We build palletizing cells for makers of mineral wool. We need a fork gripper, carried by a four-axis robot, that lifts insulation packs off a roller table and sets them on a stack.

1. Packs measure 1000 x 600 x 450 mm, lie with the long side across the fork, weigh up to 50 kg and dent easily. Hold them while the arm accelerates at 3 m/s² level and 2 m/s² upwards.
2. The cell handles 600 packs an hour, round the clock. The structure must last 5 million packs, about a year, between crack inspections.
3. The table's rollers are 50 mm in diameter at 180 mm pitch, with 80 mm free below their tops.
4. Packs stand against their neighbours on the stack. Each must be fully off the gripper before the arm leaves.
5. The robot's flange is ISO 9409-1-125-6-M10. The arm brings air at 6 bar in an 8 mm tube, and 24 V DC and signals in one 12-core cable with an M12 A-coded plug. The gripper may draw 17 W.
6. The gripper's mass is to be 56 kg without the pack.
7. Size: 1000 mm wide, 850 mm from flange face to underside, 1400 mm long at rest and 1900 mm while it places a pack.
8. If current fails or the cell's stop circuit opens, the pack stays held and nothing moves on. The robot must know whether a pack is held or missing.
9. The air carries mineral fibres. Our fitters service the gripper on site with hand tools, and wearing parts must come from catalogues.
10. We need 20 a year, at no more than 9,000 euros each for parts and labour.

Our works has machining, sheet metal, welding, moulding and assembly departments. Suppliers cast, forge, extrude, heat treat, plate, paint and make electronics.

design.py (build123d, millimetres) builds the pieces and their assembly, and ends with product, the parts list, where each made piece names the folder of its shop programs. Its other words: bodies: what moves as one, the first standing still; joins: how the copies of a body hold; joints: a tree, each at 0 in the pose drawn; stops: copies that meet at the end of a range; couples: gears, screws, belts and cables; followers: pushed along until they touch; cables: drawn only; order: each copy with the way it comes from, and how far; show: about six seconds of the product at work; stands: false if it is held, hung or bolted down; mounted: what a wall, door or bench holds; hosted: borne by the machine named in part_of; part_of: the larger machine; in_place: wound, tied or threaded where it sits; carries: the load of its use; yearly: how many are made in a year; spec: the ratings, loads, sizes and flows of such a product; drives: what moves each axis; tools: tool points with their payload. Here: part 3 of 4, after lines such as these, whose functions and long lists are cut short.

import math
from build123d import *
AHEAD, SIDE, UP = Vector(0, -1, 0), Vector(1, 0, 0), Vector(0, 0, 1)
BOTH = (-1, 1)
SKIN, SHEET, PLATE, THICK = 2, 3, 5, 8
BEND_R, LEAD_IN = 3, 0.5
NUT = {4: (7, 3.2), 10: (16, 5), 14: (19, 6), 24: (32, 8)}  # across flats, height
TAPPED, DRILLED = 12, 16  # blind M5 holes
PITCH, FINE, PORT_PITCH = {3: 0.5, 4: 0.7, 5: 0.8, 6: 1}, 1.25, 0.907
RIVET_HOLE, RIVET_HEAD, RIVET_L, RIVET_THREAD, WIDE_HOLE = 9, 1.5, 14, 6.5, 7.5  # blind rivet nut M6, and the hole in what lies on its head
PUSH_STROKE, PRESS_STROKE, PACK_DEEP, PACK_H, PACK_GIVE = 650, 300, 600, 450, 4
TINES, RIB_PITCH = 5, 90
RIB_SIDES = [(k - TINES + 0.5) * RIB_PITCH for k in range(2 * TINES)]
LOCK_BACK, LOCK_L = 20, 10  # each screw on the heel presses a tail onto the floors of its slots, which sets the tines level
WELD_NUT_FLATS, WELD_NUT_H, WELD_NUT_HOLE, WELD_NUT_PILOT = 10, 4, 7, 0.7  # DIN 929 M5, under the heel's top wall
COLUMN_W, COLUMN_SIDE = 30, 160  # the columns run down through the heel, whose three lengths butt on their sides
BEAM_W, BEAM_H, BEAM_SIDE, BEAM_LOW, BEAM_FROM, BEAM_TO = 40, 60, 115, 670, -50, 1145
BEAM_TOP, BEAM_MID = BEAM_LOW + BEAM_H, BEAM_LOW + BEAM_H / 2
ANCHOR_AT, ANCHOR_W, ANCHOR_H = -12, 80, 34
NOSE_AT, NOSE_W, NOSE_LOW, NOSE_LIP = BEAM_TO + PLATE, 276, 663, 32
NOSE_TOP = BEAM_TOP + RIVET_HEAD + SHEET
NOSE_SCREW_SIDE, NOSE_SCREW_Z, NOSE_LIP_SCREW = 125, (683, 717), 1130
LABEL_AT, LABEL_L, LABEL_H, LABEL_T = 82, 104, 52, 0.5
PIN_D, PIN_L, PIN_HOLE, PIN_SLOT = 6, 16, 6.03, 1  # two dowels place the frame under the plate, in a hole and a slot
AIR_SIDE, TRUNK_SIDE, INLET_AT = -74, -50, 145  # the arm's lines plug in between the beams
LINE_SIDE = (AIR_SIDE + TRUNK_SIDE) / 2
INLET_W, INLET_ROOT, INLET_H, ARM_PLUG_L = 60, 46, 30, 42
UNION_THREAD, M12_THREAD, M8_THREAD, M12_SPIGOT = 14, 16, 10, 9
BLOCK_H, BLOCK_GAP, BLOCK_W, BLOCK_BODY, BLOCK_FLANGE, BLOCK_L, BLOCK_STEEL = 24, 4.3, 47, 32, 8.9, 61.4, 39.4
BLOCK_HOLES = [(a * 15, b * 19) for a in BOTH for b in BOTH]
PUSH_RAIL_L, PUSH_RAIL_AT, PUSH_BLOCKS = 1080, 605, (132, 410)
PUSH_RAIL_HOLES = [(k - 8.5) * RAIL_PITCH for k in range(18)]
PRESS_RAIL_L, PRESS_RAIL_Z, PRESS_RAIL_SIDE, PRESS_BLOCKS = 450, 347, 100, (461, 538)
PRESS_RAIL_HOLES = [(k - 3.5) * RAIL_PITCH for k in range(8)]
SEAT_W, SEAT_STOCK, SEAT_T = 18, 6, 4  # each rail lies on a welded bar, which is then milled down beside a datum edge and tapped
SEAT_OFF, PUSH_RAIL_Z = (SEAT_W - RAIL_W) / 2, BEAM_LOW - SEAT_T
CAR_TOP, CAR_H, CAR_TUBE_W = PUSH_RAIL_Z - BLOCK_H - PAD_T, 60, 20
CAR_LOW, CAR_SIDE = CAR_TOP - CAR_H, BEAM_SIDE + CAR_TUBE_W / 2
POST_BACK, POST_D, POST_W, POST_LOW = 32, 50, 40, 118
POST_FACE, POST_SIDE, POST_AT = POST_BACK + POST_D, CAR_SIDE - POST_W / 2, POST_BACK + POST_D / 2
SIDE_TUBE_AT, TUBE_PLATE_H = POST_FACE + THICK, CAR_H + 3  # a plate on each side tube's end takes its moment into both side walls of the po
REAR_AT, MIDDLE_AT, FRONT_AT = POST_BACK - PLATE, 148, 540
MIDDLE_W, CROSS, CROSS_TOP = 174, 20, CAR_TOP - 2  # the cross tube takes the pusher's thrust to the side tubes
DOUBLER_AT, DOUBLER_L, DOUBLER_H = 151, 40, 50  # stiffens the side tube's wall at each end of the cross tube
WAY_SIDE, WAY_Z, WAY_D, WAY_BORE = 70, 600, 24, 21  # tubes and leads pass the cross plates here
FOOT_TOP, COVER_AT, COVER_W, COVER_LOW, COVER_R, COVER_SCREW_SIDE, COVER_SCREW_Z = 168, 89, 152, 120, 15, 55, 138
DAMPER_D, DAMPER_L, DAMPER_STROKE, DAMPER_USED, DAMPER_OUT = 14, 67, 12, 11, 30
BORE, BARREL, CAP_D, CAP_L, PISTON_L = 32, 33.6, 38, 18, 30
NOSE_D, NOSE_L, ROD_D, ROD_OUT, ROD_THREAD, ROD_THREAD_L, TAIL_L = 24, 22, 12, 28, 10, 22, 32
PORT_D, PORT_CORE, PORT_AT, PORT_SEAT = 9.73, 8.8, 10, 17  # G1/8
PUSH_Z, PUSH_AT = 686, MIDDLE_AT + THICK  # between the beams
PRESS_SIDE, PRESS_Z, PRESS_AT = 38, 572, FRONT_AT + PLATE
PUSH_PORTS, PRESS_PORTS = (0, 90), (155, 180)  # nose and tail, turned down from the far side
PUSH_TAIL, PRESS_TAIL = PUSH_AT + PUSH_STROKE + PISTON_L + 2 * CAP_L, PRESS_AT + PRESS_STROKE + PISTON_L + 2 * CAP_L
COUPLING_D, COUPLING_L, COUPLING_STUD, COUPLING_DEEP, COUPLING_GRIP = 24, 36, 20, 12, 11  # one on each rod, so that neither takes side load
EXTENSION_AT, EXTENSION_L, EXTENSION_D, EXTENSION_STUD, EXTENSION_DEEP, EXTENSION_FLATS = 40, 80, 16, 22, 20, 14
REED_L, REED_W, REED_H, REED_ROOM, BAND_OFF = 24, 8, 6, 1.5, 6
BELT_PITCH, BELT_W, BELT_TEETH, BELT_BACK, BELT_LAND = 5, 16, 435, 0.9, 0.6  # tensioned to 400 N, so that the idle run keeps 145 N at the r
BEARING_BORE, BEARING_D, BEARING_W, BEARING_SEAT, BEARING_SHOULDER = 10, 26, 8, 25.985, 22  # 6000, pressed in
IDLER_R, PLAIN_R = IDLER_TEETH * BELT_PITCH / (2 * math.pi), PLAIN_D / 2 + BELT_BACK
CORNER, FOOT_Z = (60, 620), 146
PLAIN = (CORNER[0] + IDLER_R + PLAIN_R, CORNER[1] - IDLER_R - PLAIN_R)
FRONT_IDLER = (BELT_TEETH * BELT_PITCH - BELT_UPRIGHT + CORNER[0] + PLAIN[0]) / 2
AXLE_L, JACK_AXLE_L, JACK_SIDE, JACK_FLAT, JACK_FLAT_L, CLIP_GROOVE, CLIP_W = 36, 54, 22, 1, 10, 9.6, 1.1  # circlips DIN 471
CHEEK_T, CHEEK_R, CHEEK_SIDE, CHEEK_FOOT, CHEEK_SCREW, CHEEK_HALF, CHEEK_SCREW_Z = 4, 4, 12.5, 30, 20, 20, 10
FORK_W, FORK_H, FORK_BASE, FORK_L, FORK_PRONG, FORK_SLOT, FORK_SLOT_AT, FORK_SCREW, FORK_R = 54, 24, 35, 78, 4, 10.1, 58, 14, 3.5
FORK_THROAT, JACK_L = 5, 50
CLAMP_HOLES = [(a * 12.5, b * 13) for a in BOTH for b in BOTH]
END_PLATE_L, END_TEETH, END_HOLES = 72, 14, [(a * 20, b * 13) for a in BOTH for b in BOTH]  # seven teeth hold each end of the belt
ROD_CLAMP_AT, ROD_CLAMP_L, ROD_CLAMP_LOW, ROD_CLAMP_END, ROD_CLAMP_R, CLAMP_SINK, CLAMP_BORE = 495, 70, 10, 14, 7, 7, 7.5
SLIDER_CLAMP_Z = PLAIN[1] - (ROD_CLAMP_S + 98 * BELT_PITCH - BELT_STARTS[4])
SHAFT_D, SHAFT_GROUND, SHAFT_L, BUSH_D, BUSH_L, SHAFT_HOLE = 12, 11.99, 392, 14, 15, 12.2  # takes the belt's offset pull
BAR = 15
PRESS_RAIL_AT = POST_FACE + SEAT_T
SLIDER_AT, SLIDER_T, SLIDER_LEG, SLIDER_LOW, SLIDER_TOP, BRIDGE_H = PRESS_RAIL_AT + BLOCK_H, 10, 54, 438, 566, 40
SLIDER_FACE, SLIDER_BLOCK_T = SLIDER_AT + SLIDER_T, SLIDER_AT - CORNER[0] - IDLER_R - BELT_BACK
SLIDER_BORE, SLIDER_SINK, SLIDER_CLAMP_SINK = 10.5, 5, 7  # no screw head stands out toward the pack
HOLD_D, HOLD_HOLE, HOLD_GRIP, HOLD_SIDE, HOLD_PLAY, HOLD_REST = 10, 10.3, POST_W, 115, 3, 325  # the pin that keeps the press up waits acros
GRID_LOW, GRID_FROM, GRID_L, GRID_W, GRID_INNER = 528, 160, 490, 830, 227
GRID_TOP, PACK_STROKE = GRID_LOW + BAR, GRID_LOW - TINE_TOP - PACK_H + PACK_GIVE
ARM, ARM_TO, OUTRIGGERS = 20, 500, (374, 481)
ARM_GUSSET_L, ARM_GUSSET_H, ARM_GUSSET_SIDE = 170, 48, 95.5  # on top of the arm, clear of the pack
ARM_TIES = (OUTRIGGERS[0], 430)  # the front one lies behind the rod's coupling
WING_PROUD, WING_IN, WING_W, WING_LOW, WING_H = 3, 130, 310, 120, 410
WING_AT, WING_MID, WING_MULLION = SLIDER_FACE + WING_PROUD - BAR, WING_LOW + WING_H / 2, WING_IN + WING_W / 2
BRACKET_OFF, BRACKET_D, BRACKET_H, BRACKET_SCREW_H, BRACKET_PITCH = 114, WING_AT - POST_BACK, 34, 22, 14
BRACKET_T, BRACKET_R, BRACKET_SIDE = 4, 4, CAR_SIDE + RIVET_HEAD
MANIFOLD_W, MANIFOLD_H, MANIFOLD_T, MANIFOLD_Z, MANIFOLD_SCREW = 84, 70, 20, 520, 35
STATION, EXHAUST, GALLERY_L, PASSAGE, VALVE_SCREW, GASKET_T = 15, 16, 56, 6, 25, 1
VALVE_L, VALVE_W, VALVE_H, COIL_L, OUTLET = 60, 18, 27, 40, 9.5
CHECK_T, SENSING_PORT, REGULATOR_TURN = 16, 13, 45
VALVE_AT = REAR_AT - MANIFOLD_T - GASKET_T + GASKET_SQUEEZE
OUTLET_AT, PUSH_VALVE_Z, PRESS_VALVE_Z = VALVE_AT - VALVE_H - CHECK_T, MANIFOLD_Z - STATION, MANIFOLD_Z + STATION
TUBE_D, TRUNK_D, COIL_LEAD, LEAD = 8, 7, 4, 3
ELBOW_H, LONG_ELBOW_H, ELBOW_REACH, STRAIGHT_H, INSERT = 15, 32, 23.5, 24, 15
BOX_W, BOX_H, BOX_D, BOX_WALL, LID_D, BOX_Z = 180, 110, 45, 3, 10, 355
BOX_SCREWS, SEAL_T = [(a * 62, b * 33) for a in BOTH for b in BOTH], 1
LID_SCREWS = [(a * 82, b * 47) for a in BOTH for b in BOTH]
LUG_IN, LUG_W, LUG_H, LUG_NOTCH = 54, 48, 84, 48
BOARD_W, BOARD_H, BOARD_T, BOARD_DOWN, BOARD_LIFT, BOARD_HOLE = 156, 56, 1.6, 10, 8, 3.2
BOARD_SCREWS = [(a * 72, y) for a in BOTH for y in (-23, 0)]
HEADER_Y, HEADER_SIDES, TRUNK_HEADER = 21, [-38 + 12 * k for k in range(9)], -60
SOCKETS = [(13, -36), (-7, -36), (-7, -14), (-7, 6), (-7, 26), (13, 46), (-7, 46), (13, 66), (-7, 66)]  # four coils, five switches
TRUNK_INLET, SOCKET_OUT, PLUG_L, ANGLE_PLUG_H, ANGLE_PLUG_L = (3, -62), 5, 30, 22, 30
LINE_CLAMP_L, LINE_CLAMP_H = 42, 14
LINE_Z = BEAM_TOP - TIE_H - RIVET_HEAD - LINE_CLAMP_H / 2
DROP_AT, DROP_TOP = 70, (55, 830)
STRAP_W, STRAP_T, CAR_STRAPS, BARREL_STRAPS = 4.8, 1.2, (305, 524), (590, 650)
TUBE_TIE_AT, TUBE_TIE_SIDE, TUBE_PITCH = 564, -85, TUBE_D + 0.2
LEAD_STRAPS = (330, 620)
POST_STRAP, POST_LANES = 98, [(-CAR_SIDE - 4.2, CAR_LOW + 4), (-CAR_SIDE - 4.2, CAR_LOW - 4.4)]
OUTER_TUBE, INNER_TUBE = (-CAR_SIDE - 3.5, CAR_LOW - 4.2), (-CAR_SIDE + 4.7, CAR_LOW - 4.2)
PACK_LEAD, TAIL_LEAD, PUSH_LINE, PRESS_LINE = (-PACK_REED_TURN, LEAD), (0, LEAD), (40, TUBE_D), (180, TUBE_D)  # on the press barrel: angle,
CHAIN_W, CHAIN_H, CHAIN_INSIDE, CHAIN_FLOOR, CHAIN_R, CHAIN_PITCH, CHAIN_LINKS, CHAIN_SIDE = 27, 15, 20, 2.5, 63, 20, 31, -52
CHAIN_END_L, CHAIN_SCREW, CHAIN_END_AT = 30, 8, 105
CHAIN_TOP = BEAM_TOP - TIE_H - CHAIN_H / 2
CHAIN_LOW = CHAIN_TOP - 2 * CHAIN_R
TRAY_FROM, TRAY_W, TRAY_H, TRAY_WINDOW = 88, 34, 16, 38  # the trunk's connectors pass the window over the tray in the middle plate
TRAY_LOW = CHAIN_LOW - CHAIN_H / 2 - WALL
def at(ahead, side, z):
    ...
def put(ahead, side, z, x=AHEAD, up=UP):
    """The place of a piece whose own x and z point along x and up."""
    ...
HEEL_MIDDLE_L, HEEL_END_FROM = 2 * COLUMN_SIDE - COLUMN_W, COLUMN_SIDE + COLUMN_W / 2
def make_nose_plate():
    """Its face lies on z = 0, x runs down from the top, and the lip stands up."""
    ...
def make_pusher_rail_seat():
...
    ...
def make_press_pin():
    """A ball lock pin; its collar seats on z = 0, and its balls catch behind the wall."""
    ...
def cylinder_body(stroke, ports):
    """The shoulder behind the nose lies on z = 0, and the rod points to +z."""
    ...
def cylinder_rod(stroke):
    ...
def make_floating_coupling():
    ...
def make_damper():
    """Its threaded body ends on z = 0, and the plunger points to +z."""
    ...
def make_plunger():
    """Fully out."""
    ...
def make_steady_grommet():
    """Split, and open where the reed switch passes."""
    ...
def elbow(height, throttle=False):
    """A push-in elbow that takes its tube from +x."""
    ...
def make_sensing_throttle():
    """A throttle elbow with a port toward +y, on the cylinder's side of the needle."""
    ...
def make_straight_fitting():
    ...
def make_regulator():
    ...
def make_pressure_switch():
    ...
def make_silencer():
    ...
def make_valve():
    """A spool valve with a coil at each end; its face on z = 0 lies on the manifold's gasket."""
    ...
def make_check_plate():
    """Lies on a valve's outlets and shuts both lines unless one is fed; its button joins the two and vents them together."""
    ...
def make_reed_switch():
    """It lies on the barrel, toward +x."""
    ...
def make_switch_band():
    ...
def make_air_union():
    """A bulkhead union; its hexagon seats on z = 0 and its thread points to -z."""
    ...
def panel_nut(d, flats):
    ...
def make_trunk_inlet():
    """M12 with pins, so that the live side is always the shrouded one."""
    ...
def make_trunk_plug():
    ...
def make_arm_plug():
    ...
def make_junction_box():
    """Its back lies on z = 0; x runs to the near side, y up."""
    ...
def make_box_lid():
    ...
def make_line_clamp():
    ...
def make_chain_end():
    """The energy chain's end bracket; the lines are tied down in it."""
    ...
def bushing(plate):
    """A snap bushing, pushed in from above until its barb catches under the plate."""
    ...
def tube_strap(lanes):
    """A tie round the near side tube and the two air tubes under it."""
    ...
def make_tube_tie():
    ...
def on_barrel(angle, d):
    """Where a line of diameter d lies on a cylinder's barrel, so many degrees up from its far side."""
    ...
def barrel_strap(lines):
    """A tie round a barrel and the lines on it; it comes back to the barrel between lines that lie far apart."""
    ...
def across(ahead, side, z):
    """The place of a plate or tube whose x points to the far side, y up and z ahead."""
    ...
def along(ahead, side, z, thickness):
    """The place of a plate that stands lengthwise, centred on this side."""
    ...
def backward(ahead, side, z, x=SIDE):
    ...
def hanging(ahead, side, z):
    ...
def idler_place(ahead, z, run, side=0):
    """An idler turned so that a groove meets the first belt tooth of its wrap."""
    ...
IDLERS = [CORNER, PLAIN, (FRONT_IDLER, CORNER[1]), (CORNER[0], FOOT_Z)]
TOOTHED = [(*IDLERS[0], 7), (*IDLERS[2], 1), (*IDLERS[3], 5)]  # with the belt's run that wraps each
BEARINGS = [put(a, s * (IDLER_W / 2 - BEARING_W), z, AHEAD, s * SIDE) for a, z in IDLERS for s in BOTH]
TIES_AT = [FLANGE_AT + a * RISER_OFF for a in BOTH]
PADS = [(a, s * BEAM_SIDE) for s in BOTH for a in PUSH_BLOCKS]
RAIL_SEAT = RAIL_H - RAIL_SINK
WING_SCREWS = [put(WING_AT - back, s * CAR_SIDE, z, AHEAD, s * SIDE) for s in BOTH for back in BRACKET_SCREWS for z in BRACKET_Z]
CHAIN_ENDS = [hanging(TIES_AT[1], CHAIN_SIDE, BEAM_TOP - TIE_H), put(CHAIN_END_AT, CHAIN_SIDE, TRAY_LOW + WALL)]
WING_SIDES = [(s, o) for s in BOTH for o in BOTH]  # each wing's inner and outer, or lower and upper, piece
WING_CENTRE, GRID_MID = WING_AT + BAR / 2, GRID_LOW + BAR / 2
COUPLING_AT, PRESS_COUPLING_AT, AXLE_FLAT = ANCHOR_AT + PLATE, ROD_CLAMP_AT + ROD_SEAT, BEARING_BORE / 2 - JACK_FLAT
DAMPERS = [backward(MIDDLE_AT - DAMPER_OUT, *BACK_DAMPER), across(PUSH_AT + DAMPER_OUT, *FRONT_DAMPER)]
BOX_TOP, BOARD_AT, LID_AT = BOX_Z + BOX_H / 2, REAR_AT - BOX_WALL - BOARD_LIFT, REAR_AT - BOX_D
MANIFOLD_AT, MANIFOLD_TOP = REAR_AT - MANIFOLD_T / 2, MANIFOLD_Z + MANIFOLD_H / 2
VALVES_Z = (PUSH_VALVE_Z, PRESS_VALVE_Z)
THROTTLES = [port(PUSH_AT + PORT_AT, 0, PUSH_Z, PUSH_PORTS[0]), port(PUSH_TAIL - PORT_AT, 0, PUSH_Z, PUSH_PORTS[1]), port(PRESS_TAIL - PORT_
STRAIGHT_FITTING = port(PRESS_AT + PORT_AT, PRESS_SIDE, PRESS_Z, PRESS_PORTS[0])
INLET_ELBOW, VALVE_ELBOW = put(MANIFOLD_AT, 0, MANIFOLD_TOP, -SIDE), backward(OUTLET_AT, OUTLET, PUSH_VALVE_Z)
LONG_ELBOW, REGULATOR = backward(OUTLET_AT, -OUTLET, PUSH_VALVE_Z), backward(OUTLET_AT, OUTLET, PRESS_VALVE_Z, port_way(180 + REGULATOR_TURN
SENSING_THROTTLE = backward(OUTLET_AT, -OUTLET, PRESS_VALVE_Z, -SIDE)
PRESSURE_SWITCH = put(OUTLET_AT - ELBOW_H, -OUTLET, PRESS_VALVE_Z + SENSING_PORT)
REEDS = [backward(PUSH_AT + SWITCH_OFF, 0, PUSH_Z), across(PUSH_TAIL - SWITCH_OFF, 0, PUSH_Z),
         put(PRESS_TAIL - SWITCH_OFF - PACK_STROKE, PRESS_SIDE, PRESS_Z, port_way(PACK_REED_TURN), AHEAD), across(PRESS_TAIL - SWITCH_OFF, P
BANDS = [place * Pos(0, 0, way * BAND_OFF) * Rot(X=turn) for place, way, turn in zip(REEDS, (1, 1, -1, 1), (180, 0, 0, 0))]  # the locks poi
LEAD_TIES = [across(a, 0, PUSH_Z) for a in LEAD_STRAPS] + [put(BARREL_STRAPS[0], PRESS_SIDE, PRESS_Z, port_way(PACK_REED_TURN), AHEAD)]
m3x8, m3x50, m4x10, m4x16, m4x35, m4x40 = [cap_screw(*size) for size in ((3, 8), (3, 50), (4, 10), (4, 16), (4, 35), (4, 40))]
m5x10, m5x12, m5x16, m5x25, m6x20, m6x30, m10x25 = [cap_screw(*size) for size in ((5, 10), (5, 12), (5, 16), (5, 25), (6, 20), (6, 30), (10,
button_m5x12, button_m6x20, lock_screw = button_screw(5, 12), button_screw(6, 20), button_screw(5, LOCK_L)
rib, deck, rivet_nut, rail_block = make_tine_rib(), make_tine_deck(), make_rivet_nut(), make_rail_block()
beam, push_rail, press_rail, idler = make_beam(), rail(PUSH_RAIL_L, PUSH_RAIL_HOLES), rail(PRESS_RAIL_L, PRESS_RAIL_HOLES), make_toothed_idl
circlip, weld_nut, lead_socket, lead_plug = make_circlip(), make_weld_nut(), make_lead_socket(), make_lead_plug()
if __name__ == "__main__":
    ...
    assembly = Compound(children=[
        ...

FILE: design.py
        backward(NOSE_AT + SHEET, 0, NOSE_TOP, -UP) * make_nose_plate(),  # Nose plate-1
        *[across(NOSE_AT + SHEET, s * NOSE_SCREW_SIDE, z) * m5x12 for s in BOTH for z in NOSE_SCREW_Z],  # Nose screw
        *[put(NOSE_LIP_SCREW, s * BEAM_SIDE, NOSE_TOP) * button_m6x20 for s in BOTH],  # Lip screw
        along(LABEL_AT, -BEAM_SIDE - (BEAM_W + LABEL_T) / 2, BEAM_MID, LABEL_T) * make_rating_plate(),  # Rating plate-1
        across(INLET_AT, BEAM_W / 2 - BEAM_SIDE, LINE_Z) * make_inlet_bracket(),  # Inlet bracket-1
        backward(INLET_AT, AIR_SIDE, LINE_Z) * make_air_union(),  # Air union-1
        across(INLET_AT + SHEET, AIR_SIDE, LINE_Z) * panel_nut(UNION_THREAD, 17),  # Union nut-1
        backward(INLET_AT, TRUNK_SIDE, LINE_Z) * make_trunk_inlet(),  # Trunk inlet-1
        put(*TRUNK_INLET, BOX_TOP) * make_trunk_inlet(),  # Trunk inlet-2
        backward(INLET_AT - SOCKET_OUT, TRUNK_SIDE, LINE_Z) * make_arm_plug(),  # Arm plug-1
        across(INLET_AT + SHEET, TRUNK_SIDE, LINE_Z) * panel_nut(M12_THREAD, 19),  # Inlet nut-1
        hanging(*TRUNK_INLET, BOX_TOP - BOX_WALL) * panel_nut(M12_THREAD, 19),  # Inlet nut-2
        put(TIES_AT[0], LINE_SIDE, LINE_Z) * make_line_clamp(),  # Line clamp-1
        hanging(TIES_AT[0], LINE_SIDE, LINE_Z - LINE_CLAMP_H / 2) * m6x30,  # Line clamp screw-1
        *[place * make_chain_end() for place in CHAIN_ENDS],  # Chain end
        *[place * Pos(s * CHAIN_SCREW, 0, CHAIN_FLOOR) * sunk_screw(6) for place in CHAIN_ENDS for s in BOTH],  # Chain end screw
        *[backward(PUSH_RAIL_AT + PUSH_RAIL_L / 2, s * BEAM_SIDE + SEAT_OFF, BEAM_LOW - SEAT_STOCK / 2) * make_pusher_rail_seat() for s in BOTH],  # Pusher rail seat
        *[hanging(PUSH_RAIL_AT, s * BEAM_SIDE, PUSH_RAIL_Z) * push_rail for s in BOTH],  # Pusher rail
        *[hanging(PUSH_RAIL_AT + x, s * BEAM_SIDE, PUSH_RAIL_Z - RAIL_SEAT) * m4x16 for s in BOTH for x in PUSH_RAIL_HOLES],  # Pusher rail screw
        across(COUPLING_AT, 0, PUSH_Z) * make_floating_coupling(),  # Floating coupling-1
        across(PRESS_COUPLING_AT, PRESS_SIDE, PRESS_Z) * make_floating_coupling(),  # Floating coupling-2
        across(EXTENSION_AT, 0, PUSH_Z) * make_rod_extension(),  # Rod extension-1
        backward(ANCHOR_AT, 0, PUSH_Z) * nut(10),  # Rod nut-1
        across(COUPLING_AT + COUPLING_L, 0, PUSH_Z) * nut(10),  # Rod nut-2
        across(EXTENSION_AT + EXTENSION_L, 0, PUSH_Z) * nut(10),  # Rod nut-3
        across(PRESS_COUPLING_AT + COUPLING_L, PRESS_SIDE, PRESS_Z) * nut(10),  # Rod nut-4
        backward(ROD_CLAMP_AT - ROD_CLAMP_L / 2, PRESS_SIDE, PRESS_Z) * nut(10),  # Rod nut-5
        backward(PUSH_AT, 0, PUSH_Z) * cylinder_rod(PUSH_STROKE),  # Pusher piston rod-1

        *[hanging(a, side, PUSH_RAIL_Z) * rail_block for a, side in PADS],  # Pusher block
        *[put(a, side, CAR_TOP) * make_block_pad() for a, side in PADS],  # Block pad
        *[hanging(a + x, side + y, CAR_TOP) * m5x12 for a, side in PADS for x, y in BLOCK_HOLES],  # Pad screw
        put(POST_AT, -POST_SIDE, POST_LOW) * make_near_post(),  # Near post-1
        put(POST_AT, POST_SIDE, POST_LOW) * make_far_post(),  # Far post-1
        put(POST_AT, CAR_SIDE, HOLD_REST, AHEAD, SIDE) * make_press_pin(),  # Press pin-1
        *[put(POST_AT, s * POST_SIDE, CAR_TOP - SKIN) * make_post_cap() for s in BOTH],  # Post cap
        *[across(POST_FACE, s * POST_SIDE, CAR_TOP) * make_side_tube_plate() for s in BOTH],  # Side tube plate
        *[across(SIDE_TUBE_AT, s * BEAM_SIDE, CAR_LOW + CAR_H / 2) * make_side_tube() for s in BOTH],  # Side tube
        across(REAR_AT, 0, CAR_LOW) * make_rear_plate(),  # Rear plate-1
        put(PUSH_AT + CROSS / 2, -CROSS_L / 2, CROSS_TOP - CROSS / 2, -AHEAD, SIDE) * make_cross_tube(),  # Cross tube-1
        *[along(DOUBLER_AT, s * (CROSS_L + SHEET) / 2, CAR_TOP, SHEET) * make_doubler() for s in BOTH],  # Doubler
        across(MIDDLE_AT, 0, CAR_LOW) * make_middle_plate(),  # Middle plate-1
        across(FRONT_AT, 0, CAR_LOW) * make_front_plate(),  # Front plate-1
        put(TRAY_FROM, CHAIN_SIDE, TRAY_LOW, -SIDE) * make_chain_tray(),  # Chain tray-1
        put(POST_AT, 0, POST_LOW - PLATE) * make_foot_floor(),  # Foot floor-1
        across(POST_BACK - SHEET, 0, POST_LOW) * make_foot_back(),  # Foot back-1
        across(COVER_AT, 0, COVER_LOW) * make_foot_cover(),  # Foot cover-1
        *[across(POST_BACK, s * COVER_SCREW_SIDE, COVER_SCREW_Z) * make_foot_spacer() for s in BOTH],  # Foot spacer
        *[backward(POST_BACK - SHEET, s * COVER_SCREW_SIDE, COVER_SCREW_Z) * m5x12 for s in BOTH],  # Spacer screw
        *[across(COVER_AT + SHEET, s * COVER_SCREW_SIDE, COVER_SCREW_Z) * m5x12 for s in BOTH],  # Cover screw
        *[put(REAR_AT, s * LUG_IN, BOX_Z, s * SIDE, AHEAD) * make_box_lug() for s in BOTH],  # Box lug
        *[place * make_damper() for place in DAMPERS],  # Shock absorber
        *[place * Pos(0, 0, -pushed) * make_plunger() for place, pushed in zip(DAMPERS, (DAMPER_USED, 0))],  # Plunger
        *[place * Pos(0, 0, -DAMPER_OUT - under) * nut(DAMPER_D) for place in DAMPERS for under in (0, THICK + NUT[DAMPER_D][1])],  # Absorber nut
        *[put(POST_FACE + SEAT_STOCK / 2, s * (PRESS_RAIL_SIDE - SEAT_OFF), PRESS_RAIL_Z - s * PRESS_RAIL_L / 2, -s * SIDE, s * UP) * make_press_rail_seat() for s in BOTH],  # Press rail seat
        *[put(PRESS_RAIL_AT, s * PRESS_RAIL_SIDE, PRESS_RAIL_Z, UP, AHEAD) * press_rail for s in BOTH],  # Press rail
        *[across(PRESS_RAIL_AT + RAIL_SEAT, s * PRESS_RAIL_SIDE, PRESS_RAIL_Z + z) * m4x16 for s in BOTH for z in PRESS_RAIL_HOLES],  # Press rail screw
        backward(PUSH_AT, 0, PUSH_Z) * cylinder_body(PUSH_STROKE, PUSH_PORTS),  # Pusher cylinder-1
        backward(PRESS_AT, PRESS_SIDE, PRESS_Z) * cylinder_body(PRESS_STROKE, PRESS_PORTS),  # Press cylinder-1
        backward(MIDDLE_AT, 0, PUSH_Z) * nut(24),  # Cylinder nut-1
        backward(FRONT_AT, PRESS_SIDE, PRESS_Z) * nut(24),  # Cylinder nut-2
        across(PUSH_TAIL + PLATE, 0, PUSH_Z) * nut(24),  # Cylinder nut-3
        across(PUSH_TAIL, PRESS_SIDE, PRESS_Z) * make_cylinder_steady(),  # Cylinder steady-1
        across(PUSH_TAIL, PRESS_SIDE, PRESS_Z) * make_steady_grommet(),  # Steady grommet-1
        backward(PUSH_AT, 0, PRESS_Z) * make_guide_shaft(),  # Guide shaft-1
        backward(MIDDLE_AT, 0, PRESS_Z) * m5x16,  # Shaft screw-1

        put(POST_BACK, -CHEEK_SIDE, CORNER[1], AHEAD, -SIDE) * make_near_cheek(),  # Near cheek-1
        put(POST_BACK, CHEEK_SIDE, CORNER[1], AHEAD, SIDE) * make_far_cheek(),  # Far cheek-1
        *[backward(REAR_AT, side, z) * m5x10 for side, z in CHEEK_SCREWS],  # Cheek screw
        put(PRESS_AT, 0, CORNER[1]) * make_idler_fork(),  # Idler fork-1
        *[backward(FRONT_AT, s * FORK_SCREW, CORNER[1]) * m5x12 for s in BOTH],  # Fork screw
        *[put(a, 0, z, AHEAD, SIDE) * make_corner_axle() for a, z in IDLERS[:2]],  # Corner axle
        *[put(a, 0, z, x, SIDE) * make_jack_axle() for (a, z), x in zip(IDLERS[2:], (AHEAD, UP))],  # Jack axle
        *[across(PRESS_AT + FORK_BASE + JACK_L, s * JACK_SIDE, CORNER[1]) * jack_screw(JACK_L) for s in BOTH],  # Front jack screw
        *[hanging(CORNER[0], s * JACK_SIDE, POST_LOW - PLATE) * jack_screw(JACK_L) for s in BOTH],  # Foot jack screw
        *[across(FRONT_IDLER + AXLE_FLAT, s * JACK_SIDE, CORNER[1]) * nut(4) for s in BOTH],  # Front jack nut
        *[put(CORNER[0], s * JACK_SIDE, z) * nut(4) for z in (POST_LOW, FOOT_Z + AXLE_FLAT) for s in BOTH],  # Foot jack nut
        *[idler_place(*place) * idler for place in TOOTHED],  # Toothed idler
        put(PLAIN[0], 0, PLAIN[1], AHEAD, SIDE) * make_plain_idler(),  # Plain idler-1
        *[place * ring(BEARING_BORE, 15.1, BEARING_W) for place in BEARINGS],  # Bearing inner ring
        *[place * ring(15.7, BEARING_D, BEARING_W) for place in BEARINGS],  # Bearing outer ring
        *[put(a, 0, z, AHEAD, SIDE) * make_bearing_spacer() for a, z in IDLERS],  # Bearing spacer
        *[place * Pos(0, 0, BEARING_W) * circlip for place in BEARINGS],  # Circlip
        along(CORNER[0], 0, CORNER[1], BELT_W) * make_belt(),  # Belt-1

        backward(PRESS_AT, PRESS_SIDE, PRESS_Z) * cylinder_rod(PRESS_STROKE),  # Press piston rod-1
        across(ROD_CLAMP_AT, 0, PRESS_Z) * make_rod_clamp(),  # Rod clamp-1
        *[put(ROD_CLAMP_AT + a * (ROD_CLAMP_L / 2 - LEAD_IN), 0, PRESS_Z, SIDE, -a * AHEAD) * ring(SHAFT_D, BUSH_D, BUSH_L) for a in BOTH],  # Guide bush
        hanging(ROD_CLAMP_AT, 0, CORNER[1] - IDLER_R + BELT_LAND) * make_belt_end_plate(),  # Belt end plate-1
        *[hanging(ROD_CLAMP_AT + x, y, PRESS_Z - ROD_CLAMP_LOW + CLAMP_SINK) * m4x35 for x, y in END_HOLES],  # Rod clamp screw

        *[put(PRESS_RAIL_AT, s * PRESS_RAIL_SIDE, z, UP, AHEAD) * rail_block for s in BOTH for z in PRESS_BLOCKS],  # Press block
        across(SLIDER_AT, 0, SLIDER_CLAMP_Z) * make_slider_plate(),  # Slider plate-1
        *[across(SLIDER_FACE - SLIDER_SINK, side, z) * button_m5x12 for side, z in SLIDER_SCREWS],  # Slider screw
        put(SLIDER_AT, 0, SLIDER_CLAMP_Z, UP, AHEAD) * make_slider_block(),  # Slider block-1
        put(CORNER[0] + IDLER_R - BELT_LAND, 0, SLIDER_CLAMP_Z, UP, AHEAD) * make_clamp_plate(),  # Clamp plate-1
        *[across(SLIDER_FACE - SLIDER_CLAMP_SINK, y, SLIDER_CLAMP_Z + x) * m4x40 for x, y in CLAMP_HOLES],  # Slider clamp screw

        *[across(SLIDER_FACE, s * PRESS_RAIL_SIDE, GRID_TOP + ARM / 2) * make_press_arm() for s in BOTH],  # Press arm
        *[along(SLIDER_FACE, s * ARM_GUSSET_SIDE, GRID_TOP + ARM, PLATE) * make_arm_gusset() for s in BOTH],  # Arm gusset
        *[put(GRID_FROM + (GRID_L + a * (GRID_L - BAR)) / 2, (BAR - GRID_W) / 2, GRID_MID, a * AHEAD, SIDE) * make_press_long_bar() for a in BOTH],  # Press long bar
        *[put(GRID_FROM + BAR / 2, s * (GRID_W - BAR) / 2, GRID_MID, s * SIDE, AHEAD) * make_press_end_bar() for s in BOTH],  # Press end bar
        *[across(GRID_FROM + BAR, s * GRID_INNER, GRID_MID) * make_press_inner_bar() for s in BOTH],  # Press inner bar
        *[put(a, s * (PRESS_RAIL_SIDE + ARM / 2), GRID_MID + BAR, AHEAD, s * SIDE) * make_outrigger() for s in BOTH for a in OUTRIGGERS],  # Outrigger
        *[put(a, ARM / 2 - PRESS_RAIL_SIDE, GRID_MID + BAR, -AHEAD, SIDE) * make_arm_tie() for a in ARM_TIES],  # Arm tie

        *[put(WING_CENTRE, s * (WING_MULLION + o * (WING_W - BAR) / 2), WING_LOW + BAR / 2, s * o * SIDE) * make_wing_stile() for s, o in WING_SIDES],  # Wing stile
        *[put(WING_CENTRE, s * WING_MULLION - o * (WING_W - BAR) / 2, WING_MID + o * (WING_H - BAR) / 2, o * UP, o * SIDE) * make_wing_rail() for s, o in WING_SIDES],  # Wing rail
        *[put(WING_CENTRE, s * WING_MULLION, WING_LOW + BAR) * make_wing_mullion() for s in BOTH],  # Wing mullion
        *[put(WING_AT, s * BRACKET_SIDE, WING_MID - s * BRACKET_OFF, s * SIDE, s * UP) * make_right_wing_bracket() for s in BOTH],  # Right wing bracket
        *[put(WING_AT, s * BRACKET_SIDE, WING_MID + s * BRACKET_OFF, s * SIDE, -s * UP) * make_left_wing_bracket() for s in BOTH],  # Left wing bracket
        *[place * Pos(0, 0, RIVET_HEAD + BRACKET_T) * button_m6x20 for place in WING_SCREWS],  # Wing screw

        backward(REAR_AT - MANIFOLD_T, 0, MANIFOLD_Z, -SIDE) * make_manifold(),  # Manifold-1
        *[backward(REAR_AT - MANIFOLD_T, s * MANIFOLD_SCREW, MANIFOLD_Z) * m5x25 for s in BOTH],  # Manifold screw
        *[backward(REAR_AT - MANIFOLD_T, 0, z) * make_valve_gasket() for z in VALVES_Z],  # Valve gasket
        backward(VALVE_AT, 0, PUSH_VALVE_Z) * make_valve(),  # Pusher valve-1
        backward(VALVE_AT, 0, PRESS_VALVE_Z) * make_valve(),  # Press valve-1
        *[backward(VALVE_AT - VALVE_H, 0, z, x) * make_check_plate() for z, x in zip(VALVES_Z, (SIDE, -SIDE))],  # Check plate
        *[backward(OUTLET_AT, s * VALVE_SCREW, z) * m3x50 for z in VALVES_Z for s in BOTH],  # Valve screw
        *[hanging(MANIFOLD_AT, s * EXHAUST, MANIFOLD_TOP - MANIFOLD_H) * make_silencer() for s in BOTH],  # Silencer
        *[place * elbow(ELBOW_H) for place in (INLET_ELBOW, VALVE_ELBOW)],  # Elbow
        SENSING_THROTTLE * make_sensing_throttle(),  # Sensing throttle-1
        LONG_ELBOW * elbow(LONG_ELBOW_H),  # Long elbow-1
        REGULATOR * make_regulator(),  # Regulator-1
        PRESSURE_SWITCH * make_pressure_switch(),  # Pressure switch-1
        *[place * elbow(ELBOW_H, throttle=True) for place in THROTTLES],  # Throttle elbow
        STRAIGHT_FITTING * make_straight_fitting(),  # Straight fitting-1
        *[place * make_reed_switch() for place in REEDS],  # Reed switch
        *[place * make_switch_band() for place in BANDS],  # Switch band
        backward(PUSH_AT, WAY_SIDE, WAY_Z) * bushing(THICK),  # Long way bushing-1
        across(FRONT_AT, WAY_SIDE, WAY_Z) * bushing(PLATE),  # Way bushing-1
        *[across(a, -BEAM_SIDE, CAR_LOW + CAR_H / 2) * tube_strap([OUTER_TUBE, INNER_TUBE]) for a in CAR_STRAPS],  # Carriage strap
        across(POST_STRAP, -BEAM_SIDE, CAR_LOW + CAR_H / 2) * tube_strap(POST_LANES),  # Post strap-1
        across(BARREL_STRAPS[1], PRESS_SIDE, PRESS_Z) * barrel_strap([PACK_LEAD, TAIL_LEAD, PUSH_LINE, PRESS_LINE]),  # Nose strap-1
        along(TUBE_TIE_AT, TUBE_TIE_SIDE, INNER_TUBE[1], 0) * make_tube_tie(),  # Tube tie-1
        *[place * barrel_strap([TAIL_LEAD]) for place in LEAD_TIES],  # Lead strap

        backward(REAR_AT, 0, BOX_Z, -SIDE) * make_junction_box(),  # Junction box-1
        *[backward(REAR_AT - BOX_WALL, x, BOX_Z + y) * ring(4.1, 7, SEAL_T) for x, y in BOX_SCREWS],  # Box seal
        *[backward(REAR_AT - BOX_WALL - SEAL_T, x, BOX_Z + y) * m4x10 for x, y in BOX_SCREWS],  # Box screw
        backward(BOARD_AT, 0, BOX_Z - BOARD_DOWN, -SIDE) * make_signal_board(),  # Signal board-1
        *[backward(BOARD_AT - BOARD_T, x, BOX_Z - BOARD_DOWN + y) * m3x8 for x, y in BOARD_SCREWS],  # Board screw
        backward(LID_AT, 0, BOX_Z, -SIDE) * make_box_lid(),  # Box lid-1
        *[backward(LID_AT - LID_D + 2, x, BOX_Z + y) * m4x16 for x, y in LID_SCREWS],  # Lid screw
        *[put(a, side, BOX_TOP) * lead_socket for a, side in SOCKETS],  # Lead socket
        *[hanging(a, side, BOX_TOP - BOX_WALL) * panel_nut(M8_THREAD, 13) for a, side in SOCKETS],  # Lead socket nut
        *[put(a, side, BOX_TOP + SOCKET_OUT) * lead_plug for a, side in SOCKETS],  # Lead plug
        put(*TRUNK_INLET, BOX_TOP + SOCKET_OUT) * make_trunk_plug(),  # Trunk plug-1
    ])


# ---------------------------------------------------------------- tubes and cables

def line(d, finish, *corners):
    """A tube or cable laid straight between corners (body, point), with a bend of 3.1 diameters' radius at each, or of (body, point, radius)."""
    bodies, points = zip(*[corner[:2] for corner in corners])
    ways = [(b - a).normalized() for a, b in zip(points, points[1:])]
    through = [(bodies[0], points[0], ways[0])]
    for (body, point, *radius), before, after in zip(corners[1:], ways, ways[1:]):
        cut = (radius[0] if radius else 3.1 * d) * math.tan(math.radians(before.get_angle(after) / 2))
        bend = [(body, point - before * cut, before), (body, point + after * cut, after)]
        through += bend if cut > 0.01 and (bend[0][1] - through[-1][1]).length > 0.01 else bend[1:]
    through.append((bodies[-1], points[-1], ways[-1]))
    return {"d": d, "finish": finish, "through": [[body, list(point), list(way)] for body, point, way in through]}


def on(body, *corners):
    return [(body, corner if isinstance(corner, Vector) else at(*corner)) for corner in corners]


def carried(d, finish, *corners):
    return line(d, finish, *on("carriage", *corners))


def mouth(place, height, out=0):
    """A point on the axis of an elbow's tube, so far out from the end of its bore."""
    return (place * Pos(ELBOW_REACH - INSERT + out, 0, height)).position


def in_chain(side):
    """The way through the energy chain, from its end on the frame round the bend to its end on the carriage."""
    upper, lower = TIES_AT[1] + CHAIN_END_L / 2, CHAIN_END_AT + CHAIN_END_L / 2
    nose = (CHAIN_LINKS * CHAIN_PITCH - math.pi * CHAIN_R + upper + lower) / 2 + CHAIN_R
    return [("frame", at(upper, side, CHAIN_TOP)), *[("carriage", at(nose, side, z), CHAIN_R) for z in (CHAIN_TOP, CHAIN_LOW)], ("carriage", at(lower, side, CHAIN_LOW))]


def supply(d, finish, side, lane, start, *end):
    """From the inlet bracket through the clamp and the energy chain to the carriage."""
    fixed = on("frame", (start, side, LINE_Z), (TIES_AT[0] + 20, side, LINE_Z), (TIES_AT[1] - 40, lane, CHAIN_TOP))
    return line(d, finish, *fixed, *in_chain(lane), *on("carriage", *end))


def from_arm(d, finish, side, end):
    """The last stretch of one of the arm's own lines, which drop between the beams."""
    return line(d, finish, *on("frame", (DROP_TOP[0], side, DROP_TOP[1]), (DROP_AT, side, LINE_Z), (end, side, LINE_Z)))


def round_post(start, at_post, past, lane, turn_in, *end):
    """From the press valve round the near post and along the side tube; past the front plate it turns in through the tube tie."""
    turn = POST_STRAP + past
    return carried(TUBE_D, BLUE, *start, (turn, *at_post), (turn + 70, *lane), (CAR_STRAPS[0], *lane), (turn_in, *lane), (turn_in, TUBE_TIE_SIDE + 23, lane[1]), *end)


def reed_end(k, back=0):
    """A switch's lead leaves it toward the middle of the barrel."""
    return (REEDS[k] * Pos(*on_barrel(*TAIL_LEAD), -REED_L / 2 - back)).position


def plug_top(k, rise=0):
    return (*SOCKETS[k], BOX_TOP + SOCKET_OUT + PLUG_L + rise)


def reed_lead(k, way, *start):
    """Through the middle plate, down before the rear plate and under its edge to socket k."""
    side, z = WAY_SIDE + way[0], WAY_Z + way[1]
    rise, down = (12, 58) if SOCKETS[k][0] > 0 else (21, 46)
    return carried(LEAD, GREY, *start, (PUSH_AT + 20, side, z), (down, side, z), (down, *plug_top(k, rise)[1:]), plug_top(k, rise), plug_top(k))


def through_front(way):
    return [(a, WAY_SIDE + way[0], WAY_Z + way[1]) for a in (PRESS_AT + 14, FRONT_AT - 14)]


def coil_lead(k, rise, ahead, side, z):
    return carried(COIL_LEAD, BLACK, plug_top(k), plug_top(k, rise), (ahead, side, plug_top(k, rise)[2]), (ahead, side, z), (ahead, math.copysign(VALVE_L / 2 + COIL_L, side), z))


def box_wire(d, place, side):
    """From the back of a socket to its header on the board."""
    start, end = at(*place, BOX_TOP - 9), at(BOARD_AT - BOARD_T - 3, side, BOX_Z - BOARD_DOWN + HEADER_Y)
    return {"d": d, "finish": GREY, "through": [["carriage", list(point), list(-UP)] for point in (start, end)]}


def beside_barrel(ahead, line_place, lift=0):
    side, z = on_barrel(line_place[0], line_place[1] + 2 * lift)
    return ahead, PRESS_SIDE + side, PRESS_Z + z


BLUE, GREY, BLACK = "#1c7fd6 plastic", "grey plastic", "black rubber"
WAY_TUBE, WAY_LEADS = (0, 3.5), [(-6.2, -1.8), (-3, -6), (1.6, -6.5), (5.8, -3)]  # side by side in the bushings
TUBE_WAY = (WAY_SIDE + WAY_TUBE[0], WAY_Z + WAY_TUBE[1])
SWITCH_END = PRESSURE_SWITCH * Pos(0, 0, 29)
NOSE_MOUTH = [(STRAIGHT_FITTING * Pos(0, 0, STRAIGHT_H + out)).position for out in (14, -INSERT)]
AIR_LANE, TRUNK_LANE = [CHAIN_SIDE + s * CHAIN_INSIDE / 4 for s in BOTH]
TRUNK_PLUG_Z, PACK_BAND_AT = BOX_TOP + SOCKET_OUT + ANGLE_PLUG_H, BANDS[2].position.dot(AHEAD)
REGULATOR_RISE = (POST_LANES[0][1] - PRESS_VALVE_Z) / math.sin(math.radians(REGULATOR_TURN))

# Supply rails: air at 6 bar from the arm, about 90 litres a minute, to the manifold; 24 V DC, 0.7 A at most, from the robot's controller.
# The 12-core trunk brings +24 V and 0 V, four coil outputs of 0.125 A and five inputs to the signal board; the cell's stop circuit cuts the outputs.
# Pusher cylinder: coils on sockets 2 and 3, reed switches "out" and "back" on 6 and 7. Press cylinder: coils on sockets 1 and 4, reed switches
# "at the pack" and "up" on 8 and 9, pressure switch on 5. The switches take their 24 V through the board's 0.5 A fuse.
# Clamped is "at the pack" together with the pressure switch, which closes when the rod side has fallen to 0.6 bar; the switch alone means no pack.
# Stop: without current both valves spring to their open centre and the check plates shut all four lines, so both axes halt and the press keeps its hold.
# Lock-out: the press pin goes in at the top, then the cell's dump valve empties the manifold, and the button on each check plate empties both chambers of its cylinder at once.
# First stroke: each throttle fills its chamber through a 0.7 mm bore until it stands at 60% of its supply, so an empty cylinder moves off slowly.
CABLES = [
    supply(TUBE_D, BLUE, AIR_SIDE, AIR_LANE, INLET_AT + 3, (75, AIR_LANE, CHAIN_LOW), (MANIFOLD_AT, -68, MANIFOLD_TOP + ELBOW_H), mouth(INLET_ELBOW, ELBOW_H)),
    supply(TRUNK_D, BLACK, TRUNK_SIDE, TRUNK_LANE, INLET_AT + 9, (62, TRUNK_LANE, CHAIN_LOW), (62, TRUNK_LANE, 535), (62, TRUNK_INLET[1], TRUNK_PLUG_Z),
           (TRUNK_INLET[0] + ANGLE_PLUG_L, TRUNK_INLET[1], TRUNK_PLUG_Z)),
    *[line(CHAIN_H, "black plastic", *in_chain(CHAIN_SIDE + s * (CHAIN_W - CHAIN_H) / 2)) for s in BOTH],
    round_post([mouth(SENSING_THROTTLE, ELBOW_H), (OUTLET_AT - ELBOW_H, POST_LANES[1][0], PRESS_VALVE_Z), (REAR_AT - ELBOW_H, *POST_LANES[1])],
               POST_LANES[1], 20, INNER_TUBE, TUBE_TIE_AT - TUBE_PITCH / 2, *NOSE_MOUTH),
    round_post([mouth(REGULATOR, LONG_ELBOW_H), (REGULATOR * Pos(REGULATOR_RISE, 0, LONG_ELBOW_H)).position, (OUTLET_AT - LONG_ELBOW_H, *POST_LANES[0])],
               POST_LANES[0], 90, OUTER_TUBE, TUBE_TIE_AT + TUBE_PITCH / 2, beside_barrel(BARREL_STRAPS[1] - 22, PRESS_LINE), beside_barrel(PACK_BAND_AT - 60, PRESS_LINE),
               mouth(THROTTLES[2], ELBOW_H, 40), mouth(THROTTLES[2], ELBOW_H)),
    carried(TUBE_D, BLUE, mouth(VALVE_ELBOW, ELBOW_H), (OUTLET_AT - ELBOW_H, 56, PUSH_VALVE_Z), (OUTLET_AT - ELBOW_H, 56, 606), (55, 56, 606), mouth(THROTTLES[0], ELBOW_H, 45), mouth(THROTTLES[0], ELBOW_H)),
    carried(TUBE_D, BLUE, mouth(LONG_ELBOW, LONG_ELBOW_H), (OUTLET_AT - LONG_ELBOW_H, WAY_SIDE, PUSH_VALVE_Z), (OUTLET_AT - LONG_ELBOW_H, *TUBE_WAY), (MIDDLE_AT, *TUBE_WAY), (PRESS_AT + 25, *TUBE_WAY),
            beside_barrel(BARREL_STRAPS[1] - 15, PUSH_LINE), beside_barrel(BARREL_STRAPS[1] + 45, PUSH_LINE), mouth(THROTTLES[1], ELBOW_H, 55), mouth(THROTTLES[1], ELBOW_H)),
    coil_lead(0, 17, 0, -97, PRESS_VALVE_Z),
    coil_lead(1, 30, -10, -85, PUSH_VALVE_Z),
    coil_lead(2, 33, -7, 85, PUSH_VALVE_Z),
    coil_lead(3, 22, -16, 97, PRESS_VALVE_Z),
    carried(LEAD, GREY, plug_top(4), plug_top(4, 12), (-88, 34, plug_top(4, 12)[2]), (-88, 34, 592), (SWITCH_END * Pos(0, 0, 15)).position, SWITCH_END.position),
    reed_lead(5, WAY_LEADS[0], reed_end(0), reed_end(0, 12), (213, WAY_SIDE + WAY_LEADS[0][0], WAY_Z + WAY_LEADS[0][1])),
    reed_lead(6, WAY_LEADS[1], reed_end(1), (LEAD_STRAPS[0] - 20, on_barrel(*TAIL_LEAD)[0], PUSH_Z), (240, WAY_SIDE - 10, WAY_Z - 8)),
    reed_lead(7, WAY_LEADS[2], reed_end(2), beside_barrel(BARREL_STRAPS[0] - 14, PACK_LEAD), (570, 70, 560), *through_front(WAY_LEADS[2])),
    reed_lead(8, WAY_LEADS[3], reed_end(3), reed_end(3, 6), beside_barrel(PACK_BAND_AT, TAIL_LEAD, 3), beside_barrel(PACK_BAND_AT - 30, TAIL_LEAD),
              beside_barrel(BARREL_STRAPS[1] - 12, TAIL_LEAD), (610, 82, 590), *through_front(WAY_LEADS[3])),
    *[box_wire(2, place, side) for place, side in zip(SOCKETS, HEADER_SIDES)],
    box_wire(4, TRUNK_INLET, TRUNK_HEADER),
    from_arm(TUBE_D, BLUE, AIR_SIDE, INLET_AT - 1),
    from_arm(TRUNK_D, GREY, TRUNK_SIDE, INLET_AT - SOCKET_OUT - ARM_PLUG_L),
]


# ---------------------------------------------------------------- product

def copies(name, last, first=1):
    return [f"{name}-{k}" for k in range(first, last + 1)]


def made(finish, material, *names):
    return {name: {"folder": name.lower().replace(" ", "_"), "material": material, "finish": finish} for name in names}


def standard(size, *names):
    return {name: {"bought": size, "finish": "steel" if size.startswith(("BEARING", "ISO2338")) else "zinc steel"} for name in names}


def bought(name, material, finish, grams, *threads, **more):
    return {"bought": name, "material": material, "finish": finish, "grams": grams, **({"threads": list(threads)} if threads else {}), **more}


def thread(male, d, pitch, start, end, x=0, y=0):
    return {"male": male, "d": d, "pitch": pitch, "from": [x, y, start], "to": [x, y, end]}


def pipe_thread(start, end):
    return {"male": False, "d": PORT_D, "pitch": PORT_PITCH, "from": list(start), "to": list(end)}


def cylinder_pair(role, stroke, ports, grams, tail_nut=False):
    name, end = f"round air cylinder {BORE} x {stroke}, cushioned, magnetic piston, 483 N at 6 bar", -stroke - PISTON_L - 2 * CAP_L
    holes = [pipe_thread(*[(r * math.cos(math.radians(turn)), r * math.sin(math.radians(turn)), z) for r in (PORT_SEAT, PORT_SEAT - PORT_DEEP)])
             for z, turn in zip((-PORT_AT, end + PORT_AT), ports)]
    mounts = [thread(True, NOSE_D, 2, 0, NOSE_L)] + [thread(True, NOSE_D, 2, end, end - TAIL_L)] * tail_nut
    return {f"{role} cylinder": bought(name, "stainless steel 304 and aluminium", "stainless steel", grams[0], *mounts, *holes),
            f"{role} piston rod": bought(name, "stainless steel", "chrome", grams[1], thread(True, ROD_THREAD, FINE, ROD_OUT, ROD_OUT + ROD_THREAD_L))}


def rail_pair(role, length):
    name = f"profile rail and carriage 15, flanged, {length} long, 11.4 kN"
    return {f"{role} rail": bought(name, "bearing steel", "ground steel", round(1.45 * length)),
            f"{role} block": bought(name, "bearing steel", "ground steel", 170, *[thread(False, 5, 0.8, BLOCK_H, BLOCK_H - BLOCK_FLANGE, x, y) for x, y in BLOCK_HOLES])}


def outlets(top):
    return [thread(False, PORT_D, PORT_PITCH, top, top - PORT_DEEP, s * OUTLET) for s in BOTH]


def joined(how, *groups):
    """Joins between copies; a group is two lists of equal length, or a list and one copy."""
    return [[a, b, how] for firsts, seconds in groups for a, b in zip(firsts, [seconds] * len(firsts) if isinstance(seconds, str) else seconds)]


def twice(names):
    return [name for name in names for _ in BOTH]


def fit(names, way, travel=60):
    return {"put": [names] if isinstance(names, str) else names, "from": list(way), "travel": travel}


def lead_in(names, *moves):
    return {"put": [names] if isinstance(names, str) else names, "path": [list(move) for move in moves]}


def start(name):
    return {"put": [name]}


def group(name, *steps):
    return {"group": name, "steps": list(steps)}


def idler_group(name, k, pulley, shaft):
    """An idler with its bearings, spacer, axle and circlips."""
    near, far = [[f"Bearing {part} ring-{2 * k + n}" for part in ("inner", "outer")] for n in (1, 2)]
    return group(name, start(pulley), fit(near, -SIDE), fit(f"Bearing spacer-{k + 1}", SIDE), fit(far, SIDE), fit(shaft, SIDE),
                 fit(f"Circlip-{2 * k + 1}", -SIDE), fit(f"Circlip-{2 * k + 2}", SIDE))


def heel_group(name, length):
    """One length of the heel with its weld nuts, which go in from its end."""
    nuts = [weld_nut for weld_nut, heel in zip(copies("Weld nut", 2 * TINES), RIB_HEELS) if heel == length]
    return group(name, start(length), lead_in(nuts, -UP * 2, SIDE * (HEEL_MIDDLE_L + 10)))


def wing_group(name, k):
    """Wing k lies on the welding table: rails round the mullion, stiles, then brackets."""
    s = BOTH[k]
    return group(name, start(f"Wing mullion-{k + 1}"), fit(f"Wing rail-{2 * k + 1}", -UP), fit(f"Wing rail-{2 * k + 2}", UP), fit(f"Wing stile-{2 * k + 1}", -s * SIDE),
                 fit(f"Wing stile-{2 * k + 2}", s * SIDE), fit([f"Right wing bracket-{k + 1}", f"Left wing bracket-{k + 1}"], -AHEAD, 90))


RED, STEEL, STRONG_STEEL, ALUMINIUM = "#e21d25 paint", "mild steel S235", "structural steel S355", "aluminium 6061-T6"
DAMPER = "hydraulic shock absorber M14 x 1.5, stroke 12, 19.6 J, spring return, with cap"
SOFT_START = "meter-out flow control elbow G1/8 with soft start, 8 mm tube, 10 bar"
STUD = thread(True, PORT_D, PORT_PITCH, 0, -6)
PULLEYS = ["Toothed idler-1", "Plain idler-1", "Toothed idler-2", "Toothed idler-3"]
AXLES = copies("Corner axle", 2) + copies("Jack axle", 2)
IDLER_NAMES = ["corner idler", "plain idler", "front idler", "foot idler"]
POSTS, BEAMS, ARMS, SIDE_TUBES, DECKS = ["Near post-1", "Far post-1"], copies("Beam", 2), copies("Press arm", 2), copies("Side tube", 2), copies("Tine deck", TINES)
COLUMNS, HEEL_ENDS, TUBE_PLATES = copies("Column", 2), ["Near heel end-1", "Far heel end-1"], copies("Side tube plate", 2)
RIB_HEELS = [HEEL_ENDS[side > 0] if abs(side) > COLUMN_SIDE else "Heel-1" for side in RIB_SIDES]
POST_RIVET_NUTS, PLUNGERS = copies("Rivet nut", 15, 4), ["rear plunger", "front plunger"]
CARRIAGE = {"Pusher block": 4, "Block pad": 4, "Pad screw": 16, "Near post": 1, "Far post": 1, "Post cap": 2, "Side tube": 2, "Rear plate": 1, "Middle plate": 1, "Front plate": 1,
            "Foot floor": 1, "Foot back": 1, "Foot cover": 1, "Foot spacer": 2, "Spacer screw": 2, "Cover screw": 2, "Box lug": 2, "Shock absorber": 2, "Absorber nut": 4, "Cross tube": 1,
            "Side tube plate": 2, "Doubler": 2, "Chain tray": 1, "Press rail seat": 2, "Press rail": 2, "Press rail screw": 16, "Pusher cylinder": 1, "Press cylinder": 1, "Cylinder nut": 3, "Cylinder steady": 1,
            "Steady grommet": 1, "Guide shaft": 1, "Shaft screw": 1, "Near cheek": 1, "Far cheek": 1, "Cheek screw": 4, "Idler fork": 1, "Fork screw": 2, "Corner axle": 2,
            "Jack axle": 2, "Front jack screw": 2, "Foot jack screw": 2, "Front jack nut": 2, "Check plate": 2, "Elbow": 2, "Sensing throttle": 1, "Long elbow": 1, "Regulator": 1,
            "Foot jack nut": 4, "Bearing inner ring": 8, "Bearing spacer": 4, "Circlip": 8, "Belt": 1, "Wing stile": 4, "Wing rail": 4, "Wing mullion": 2, "Right wing bracket": 2,
            "Left wing bracket": 2, "Wing screw": 12, "Manifold": 1, "Manifold screw": 2, "Valve gasket": 2, "Pusher valve": 1, "Press valve": 1, "Valve screw": 4, "Silencer": 2,
            "Pressure switch": 1, "Throttle elbow": 3, "Straight fitting": 1, "Reed switch": 4, "Switch band": 4,
            "Post strap": 1, "Long way bushing": 1, "Way bushing": 1, "Carriage strap": 2, "Nose strap": 1, "Tube tie": 1, "Lead strap": 3, "Junction box": 1, "Box seal": 4, "Box screw": 4,
            "Signal board": 1, "Board screw": 4, "Box lid": 1, "Lid screw": 4, "Lead socket": 9, "Lead socket nut": 9, "Lead plug": 9, "Trunk plug": 1, "Press pin": 1}
PRESS = {"Press block": 4, "Slider plate": 1, "Slider screw": 16, "Slider block": 1, "Slider clamp screw": 4, "Press arm": 2, "Arm gusset": 2, "Press long bar": 2,
         "Press end bar": 2, "Press inner bar": 2, "Outrigger": 4, "Arm tie": 2}

product = {
    "name": "Palletizing fork gripper for insulation packs",
    "yearly": 20,
    "part_of": "palletizing robot",
    "stands": False,
    "mounted": ["Adapter plate-1", *copies("Flange screw", 6)],
    "pieces": {
        **made(RED, STEEL, "Heel cap", "Column cap", "Knee plate", "Beam gusset", "Beam end", "Anchor plate", "Stop lug", "Stop bar", "Riser cap", "Nose plate", "Inlet bracket",
               "Block pad", "Post cap", "Doubler", "Front plate", "Foot floor", "Foot back", "Foot cover", "Box lug", "Cylinder steady", "Slider plate", "Arm gusset",
               "Pusher rail seat", "Press rail seat", "Chain tray", "Side tube plate"),
        **made(RED, STRONG_STEEL, "Heel", "Near heel end", "Far heel end", "Column", "Head tube", "Beam", "Beam back", "Beam tie", "Riser", "Tine rib", "Tine deck", "Near post", "Far post",
               "Side tube", "Cross tube", "Rear plate", "Middle plate", "Press arm", "Press long bar", "Press end bar", "Press inner bar", "Outrigger", "Arm tie", "Wing stile", "Wing rail",
               "Wing mullion", "Right wing bracket", "Left wing bracket", "Near cheek", "Far cheek"),
        **made(RED, ALUMINIUM, "Adapter plate", "Idler fork"),
        **made("blackened steel", "steel C45", "Flange spigot"),
        **made("stainless steel", "stainless steel 303", "Rod extension", "Corner axle", "Jack axle", "Bearing spacer"),
        **made("aluminium", ALUMINIUM, "Foot spacer", "Rod clamp", "Slider block", "Clamp plate", "Belt end plate", "Manifold"),
        **made("aluminium", "aluminium 5052-H32", "Rating plate"),
        **made("green", "FR4", "Signal board"),
        # Screws and nuts in metal go in with medium thread lock, save those of the ABS box; the flange screws have lock washers.
        **standard("ISO4762 M3x8", "Board screw"),
        **standard("ISO4762 M3x50", "Valve screw"),
        **standard("ISO4762 M4x10", "Box screw"),
        **standard("ISO4762 M4x16", "Pusher rail screw", "Press rail screw", "Lid screw"),
        **standard("ISO4762 M4x35", "Rod clamp screw"),
        **standard("ISO4762 M4x40", "Slider clamp screw"),
        **standard(f"ISO4017 M4x{JACK_L}", "Front jack screw", "Foot jack screw"),
        **standard("ISO4762 M5x10", "Cheek screw"),
        **standard("ISO4762 M5x12", "Nose screw", "Pad screw", "Spacer screw", "Cover screw", "Fork screw"),
        **standard("ISO4762 M5x16", "Shaft screw"),
        **standard("ISO4762 M5x25", "Manifold screw"),
        **standard("ISO4762 M6x20", "Adapter screw"),
        **standard("ISO4762 M6x30", "Line clamp screw"),
        **standard("ISO7380 M5x12", "Slider screw"),
        **standard("ISO7380 M6x20", "Lip screw", "Wing screw"),
        **standard(f"ISO7380 M5x{LOCK_L}", "Tine screw"),
        **standard("ISO10642 M3x6", "Chain end screw"),
        **standard("ISO4032 M4", "Front jack nut", "Foot jack nut"),
        **standard("ISO4035 M10x1.25", "Rod nut"),
        **standard("ISO2338 10x20", "Flange dowel"),
        **standard(f"ISO2338 {PIN_D}x{PIN_L}", "Riser dowel"),
        **standard("BEARING 6000", "Bearing inner ring", "Bearing outer ring"),  # ordered sealed on both sides, 2RS
        "Flange screw": {"bought": "ISO4762 M10x25", "hosted": True},
        "Lock washer": bought("spring lock washer M10, DIN 7980, square section, 10.2 x 16 x 2.5", "zinc steel", "zinc steel", 2),
        "Rivet nut": bought("blind rivet nut M6, flat head, sheet 0.5-3, steel", "zinc steel", "zinc steel", 4.3, thread(False, 6, 1, RIVET_THREAD - RIVET_L, -RIVET_L)),
        "Weld nut": bought("hexagon weld nut M5, DIN 929, unplated", "mild steel", "steel", 1.7, thread(False, 5, PITCH[5], -WELD_NUT_PILOT, WELD_NUT_H)),
        "Circlip": bought("shaft circlip DIN 471 10 x 1, groove 9.6 x 1.1", "spring steel", "blackened steel", 0.4),
        "Guide bush": bought("wrapped composite bush 12 x 14 x 15", "mild steel strip with sintered bronze and PTFE lining", "tin-plated steel", 4.6),
        "Guide shaft": bought(f"precision shaft 12 h6 x {SHAFT_L}, hardened and chromed, one end tapped M5", "steel C45", "chrome", 342, thread(False, 5, PITCH[5], 0, -TAPPED)),
        "Press pin": bought(f"ball lock pin {HOLD_D} x {HOLD_GRIP}, stainless steel", "stainless steel", "stainless steel", 45),
        "Shock absorber": bought(DAMPER, "steel", "nickel", 55, thread(True, DAMPER_D, 1.5, 0, -DAMPER_L)),
        "Plunger": bought(DAMPER, "steel", "chrome", 15),
        "Absorber nut": bought("shock absorber nut M14 x 1.5", "zinc steel", "zinc steel", 7, thread(False, DAMPER_D, 1.5, 0, NUT[DAMPER_D][1])),
        "Steady grommet": bought("split rubber grommet, 33 bore, for a 38 hole in 5 mm plate", "rubber NBR", BLACK, 3),
        "Box seal": bought("bonded sealing washer M4, 4.1 x 7 x 1, NBR lip", "zinc steel", "zinc steel", 0.2),
        **rail_pair("Pusher", PUSH_RAIL_L),
        **rail_pair("Press", PRESS_RAIL_L),
        **cylinder_pair("Pusher", PUSH_STROKE, PUSH_PORTS, (700, 690), tail_nut=True),
        **cylinder_pair("Press", PRESS_STROKE, PRESS_PORTS, (470, 380)),
        "Cylinder nut": bought("cylinder mounting nut M24 x 2", "zinc steel", "zinc steel", 27, thread(False, NOSE_D, 2, 0, NUT[24][1])),
        "Floating coupling": bought("floating rod coupling M10 x 1.25, 2.5 kN", "zinc steel", "zinc steel", 100, thread(True, ROD_THREAD, FINE, 0, -COUPLING_STUD),
                                    thread(False, ROD_THREAD, FINE, COUPLING_L, COUPLING_L - COUPLING_DEEP)),
        "Belt": bought("timing belt AT5, 16 wide, open, 2175 long, polyurethane with high-flex steel cords, 1100 N", "TPU", "white plastic", 118, flexible=True),
        "Toothed idler": bought("timing pulley AT5, 30 teeth, 16 wide, flanged, bored 26 for two bearings", "aluminium", "aluminium", 65),
        "Plain idler": bought("flat belt idler, 50 diameter, 16 wide, flanged, bored 26 for two bearings", "aluminium", "aluminium", 88),
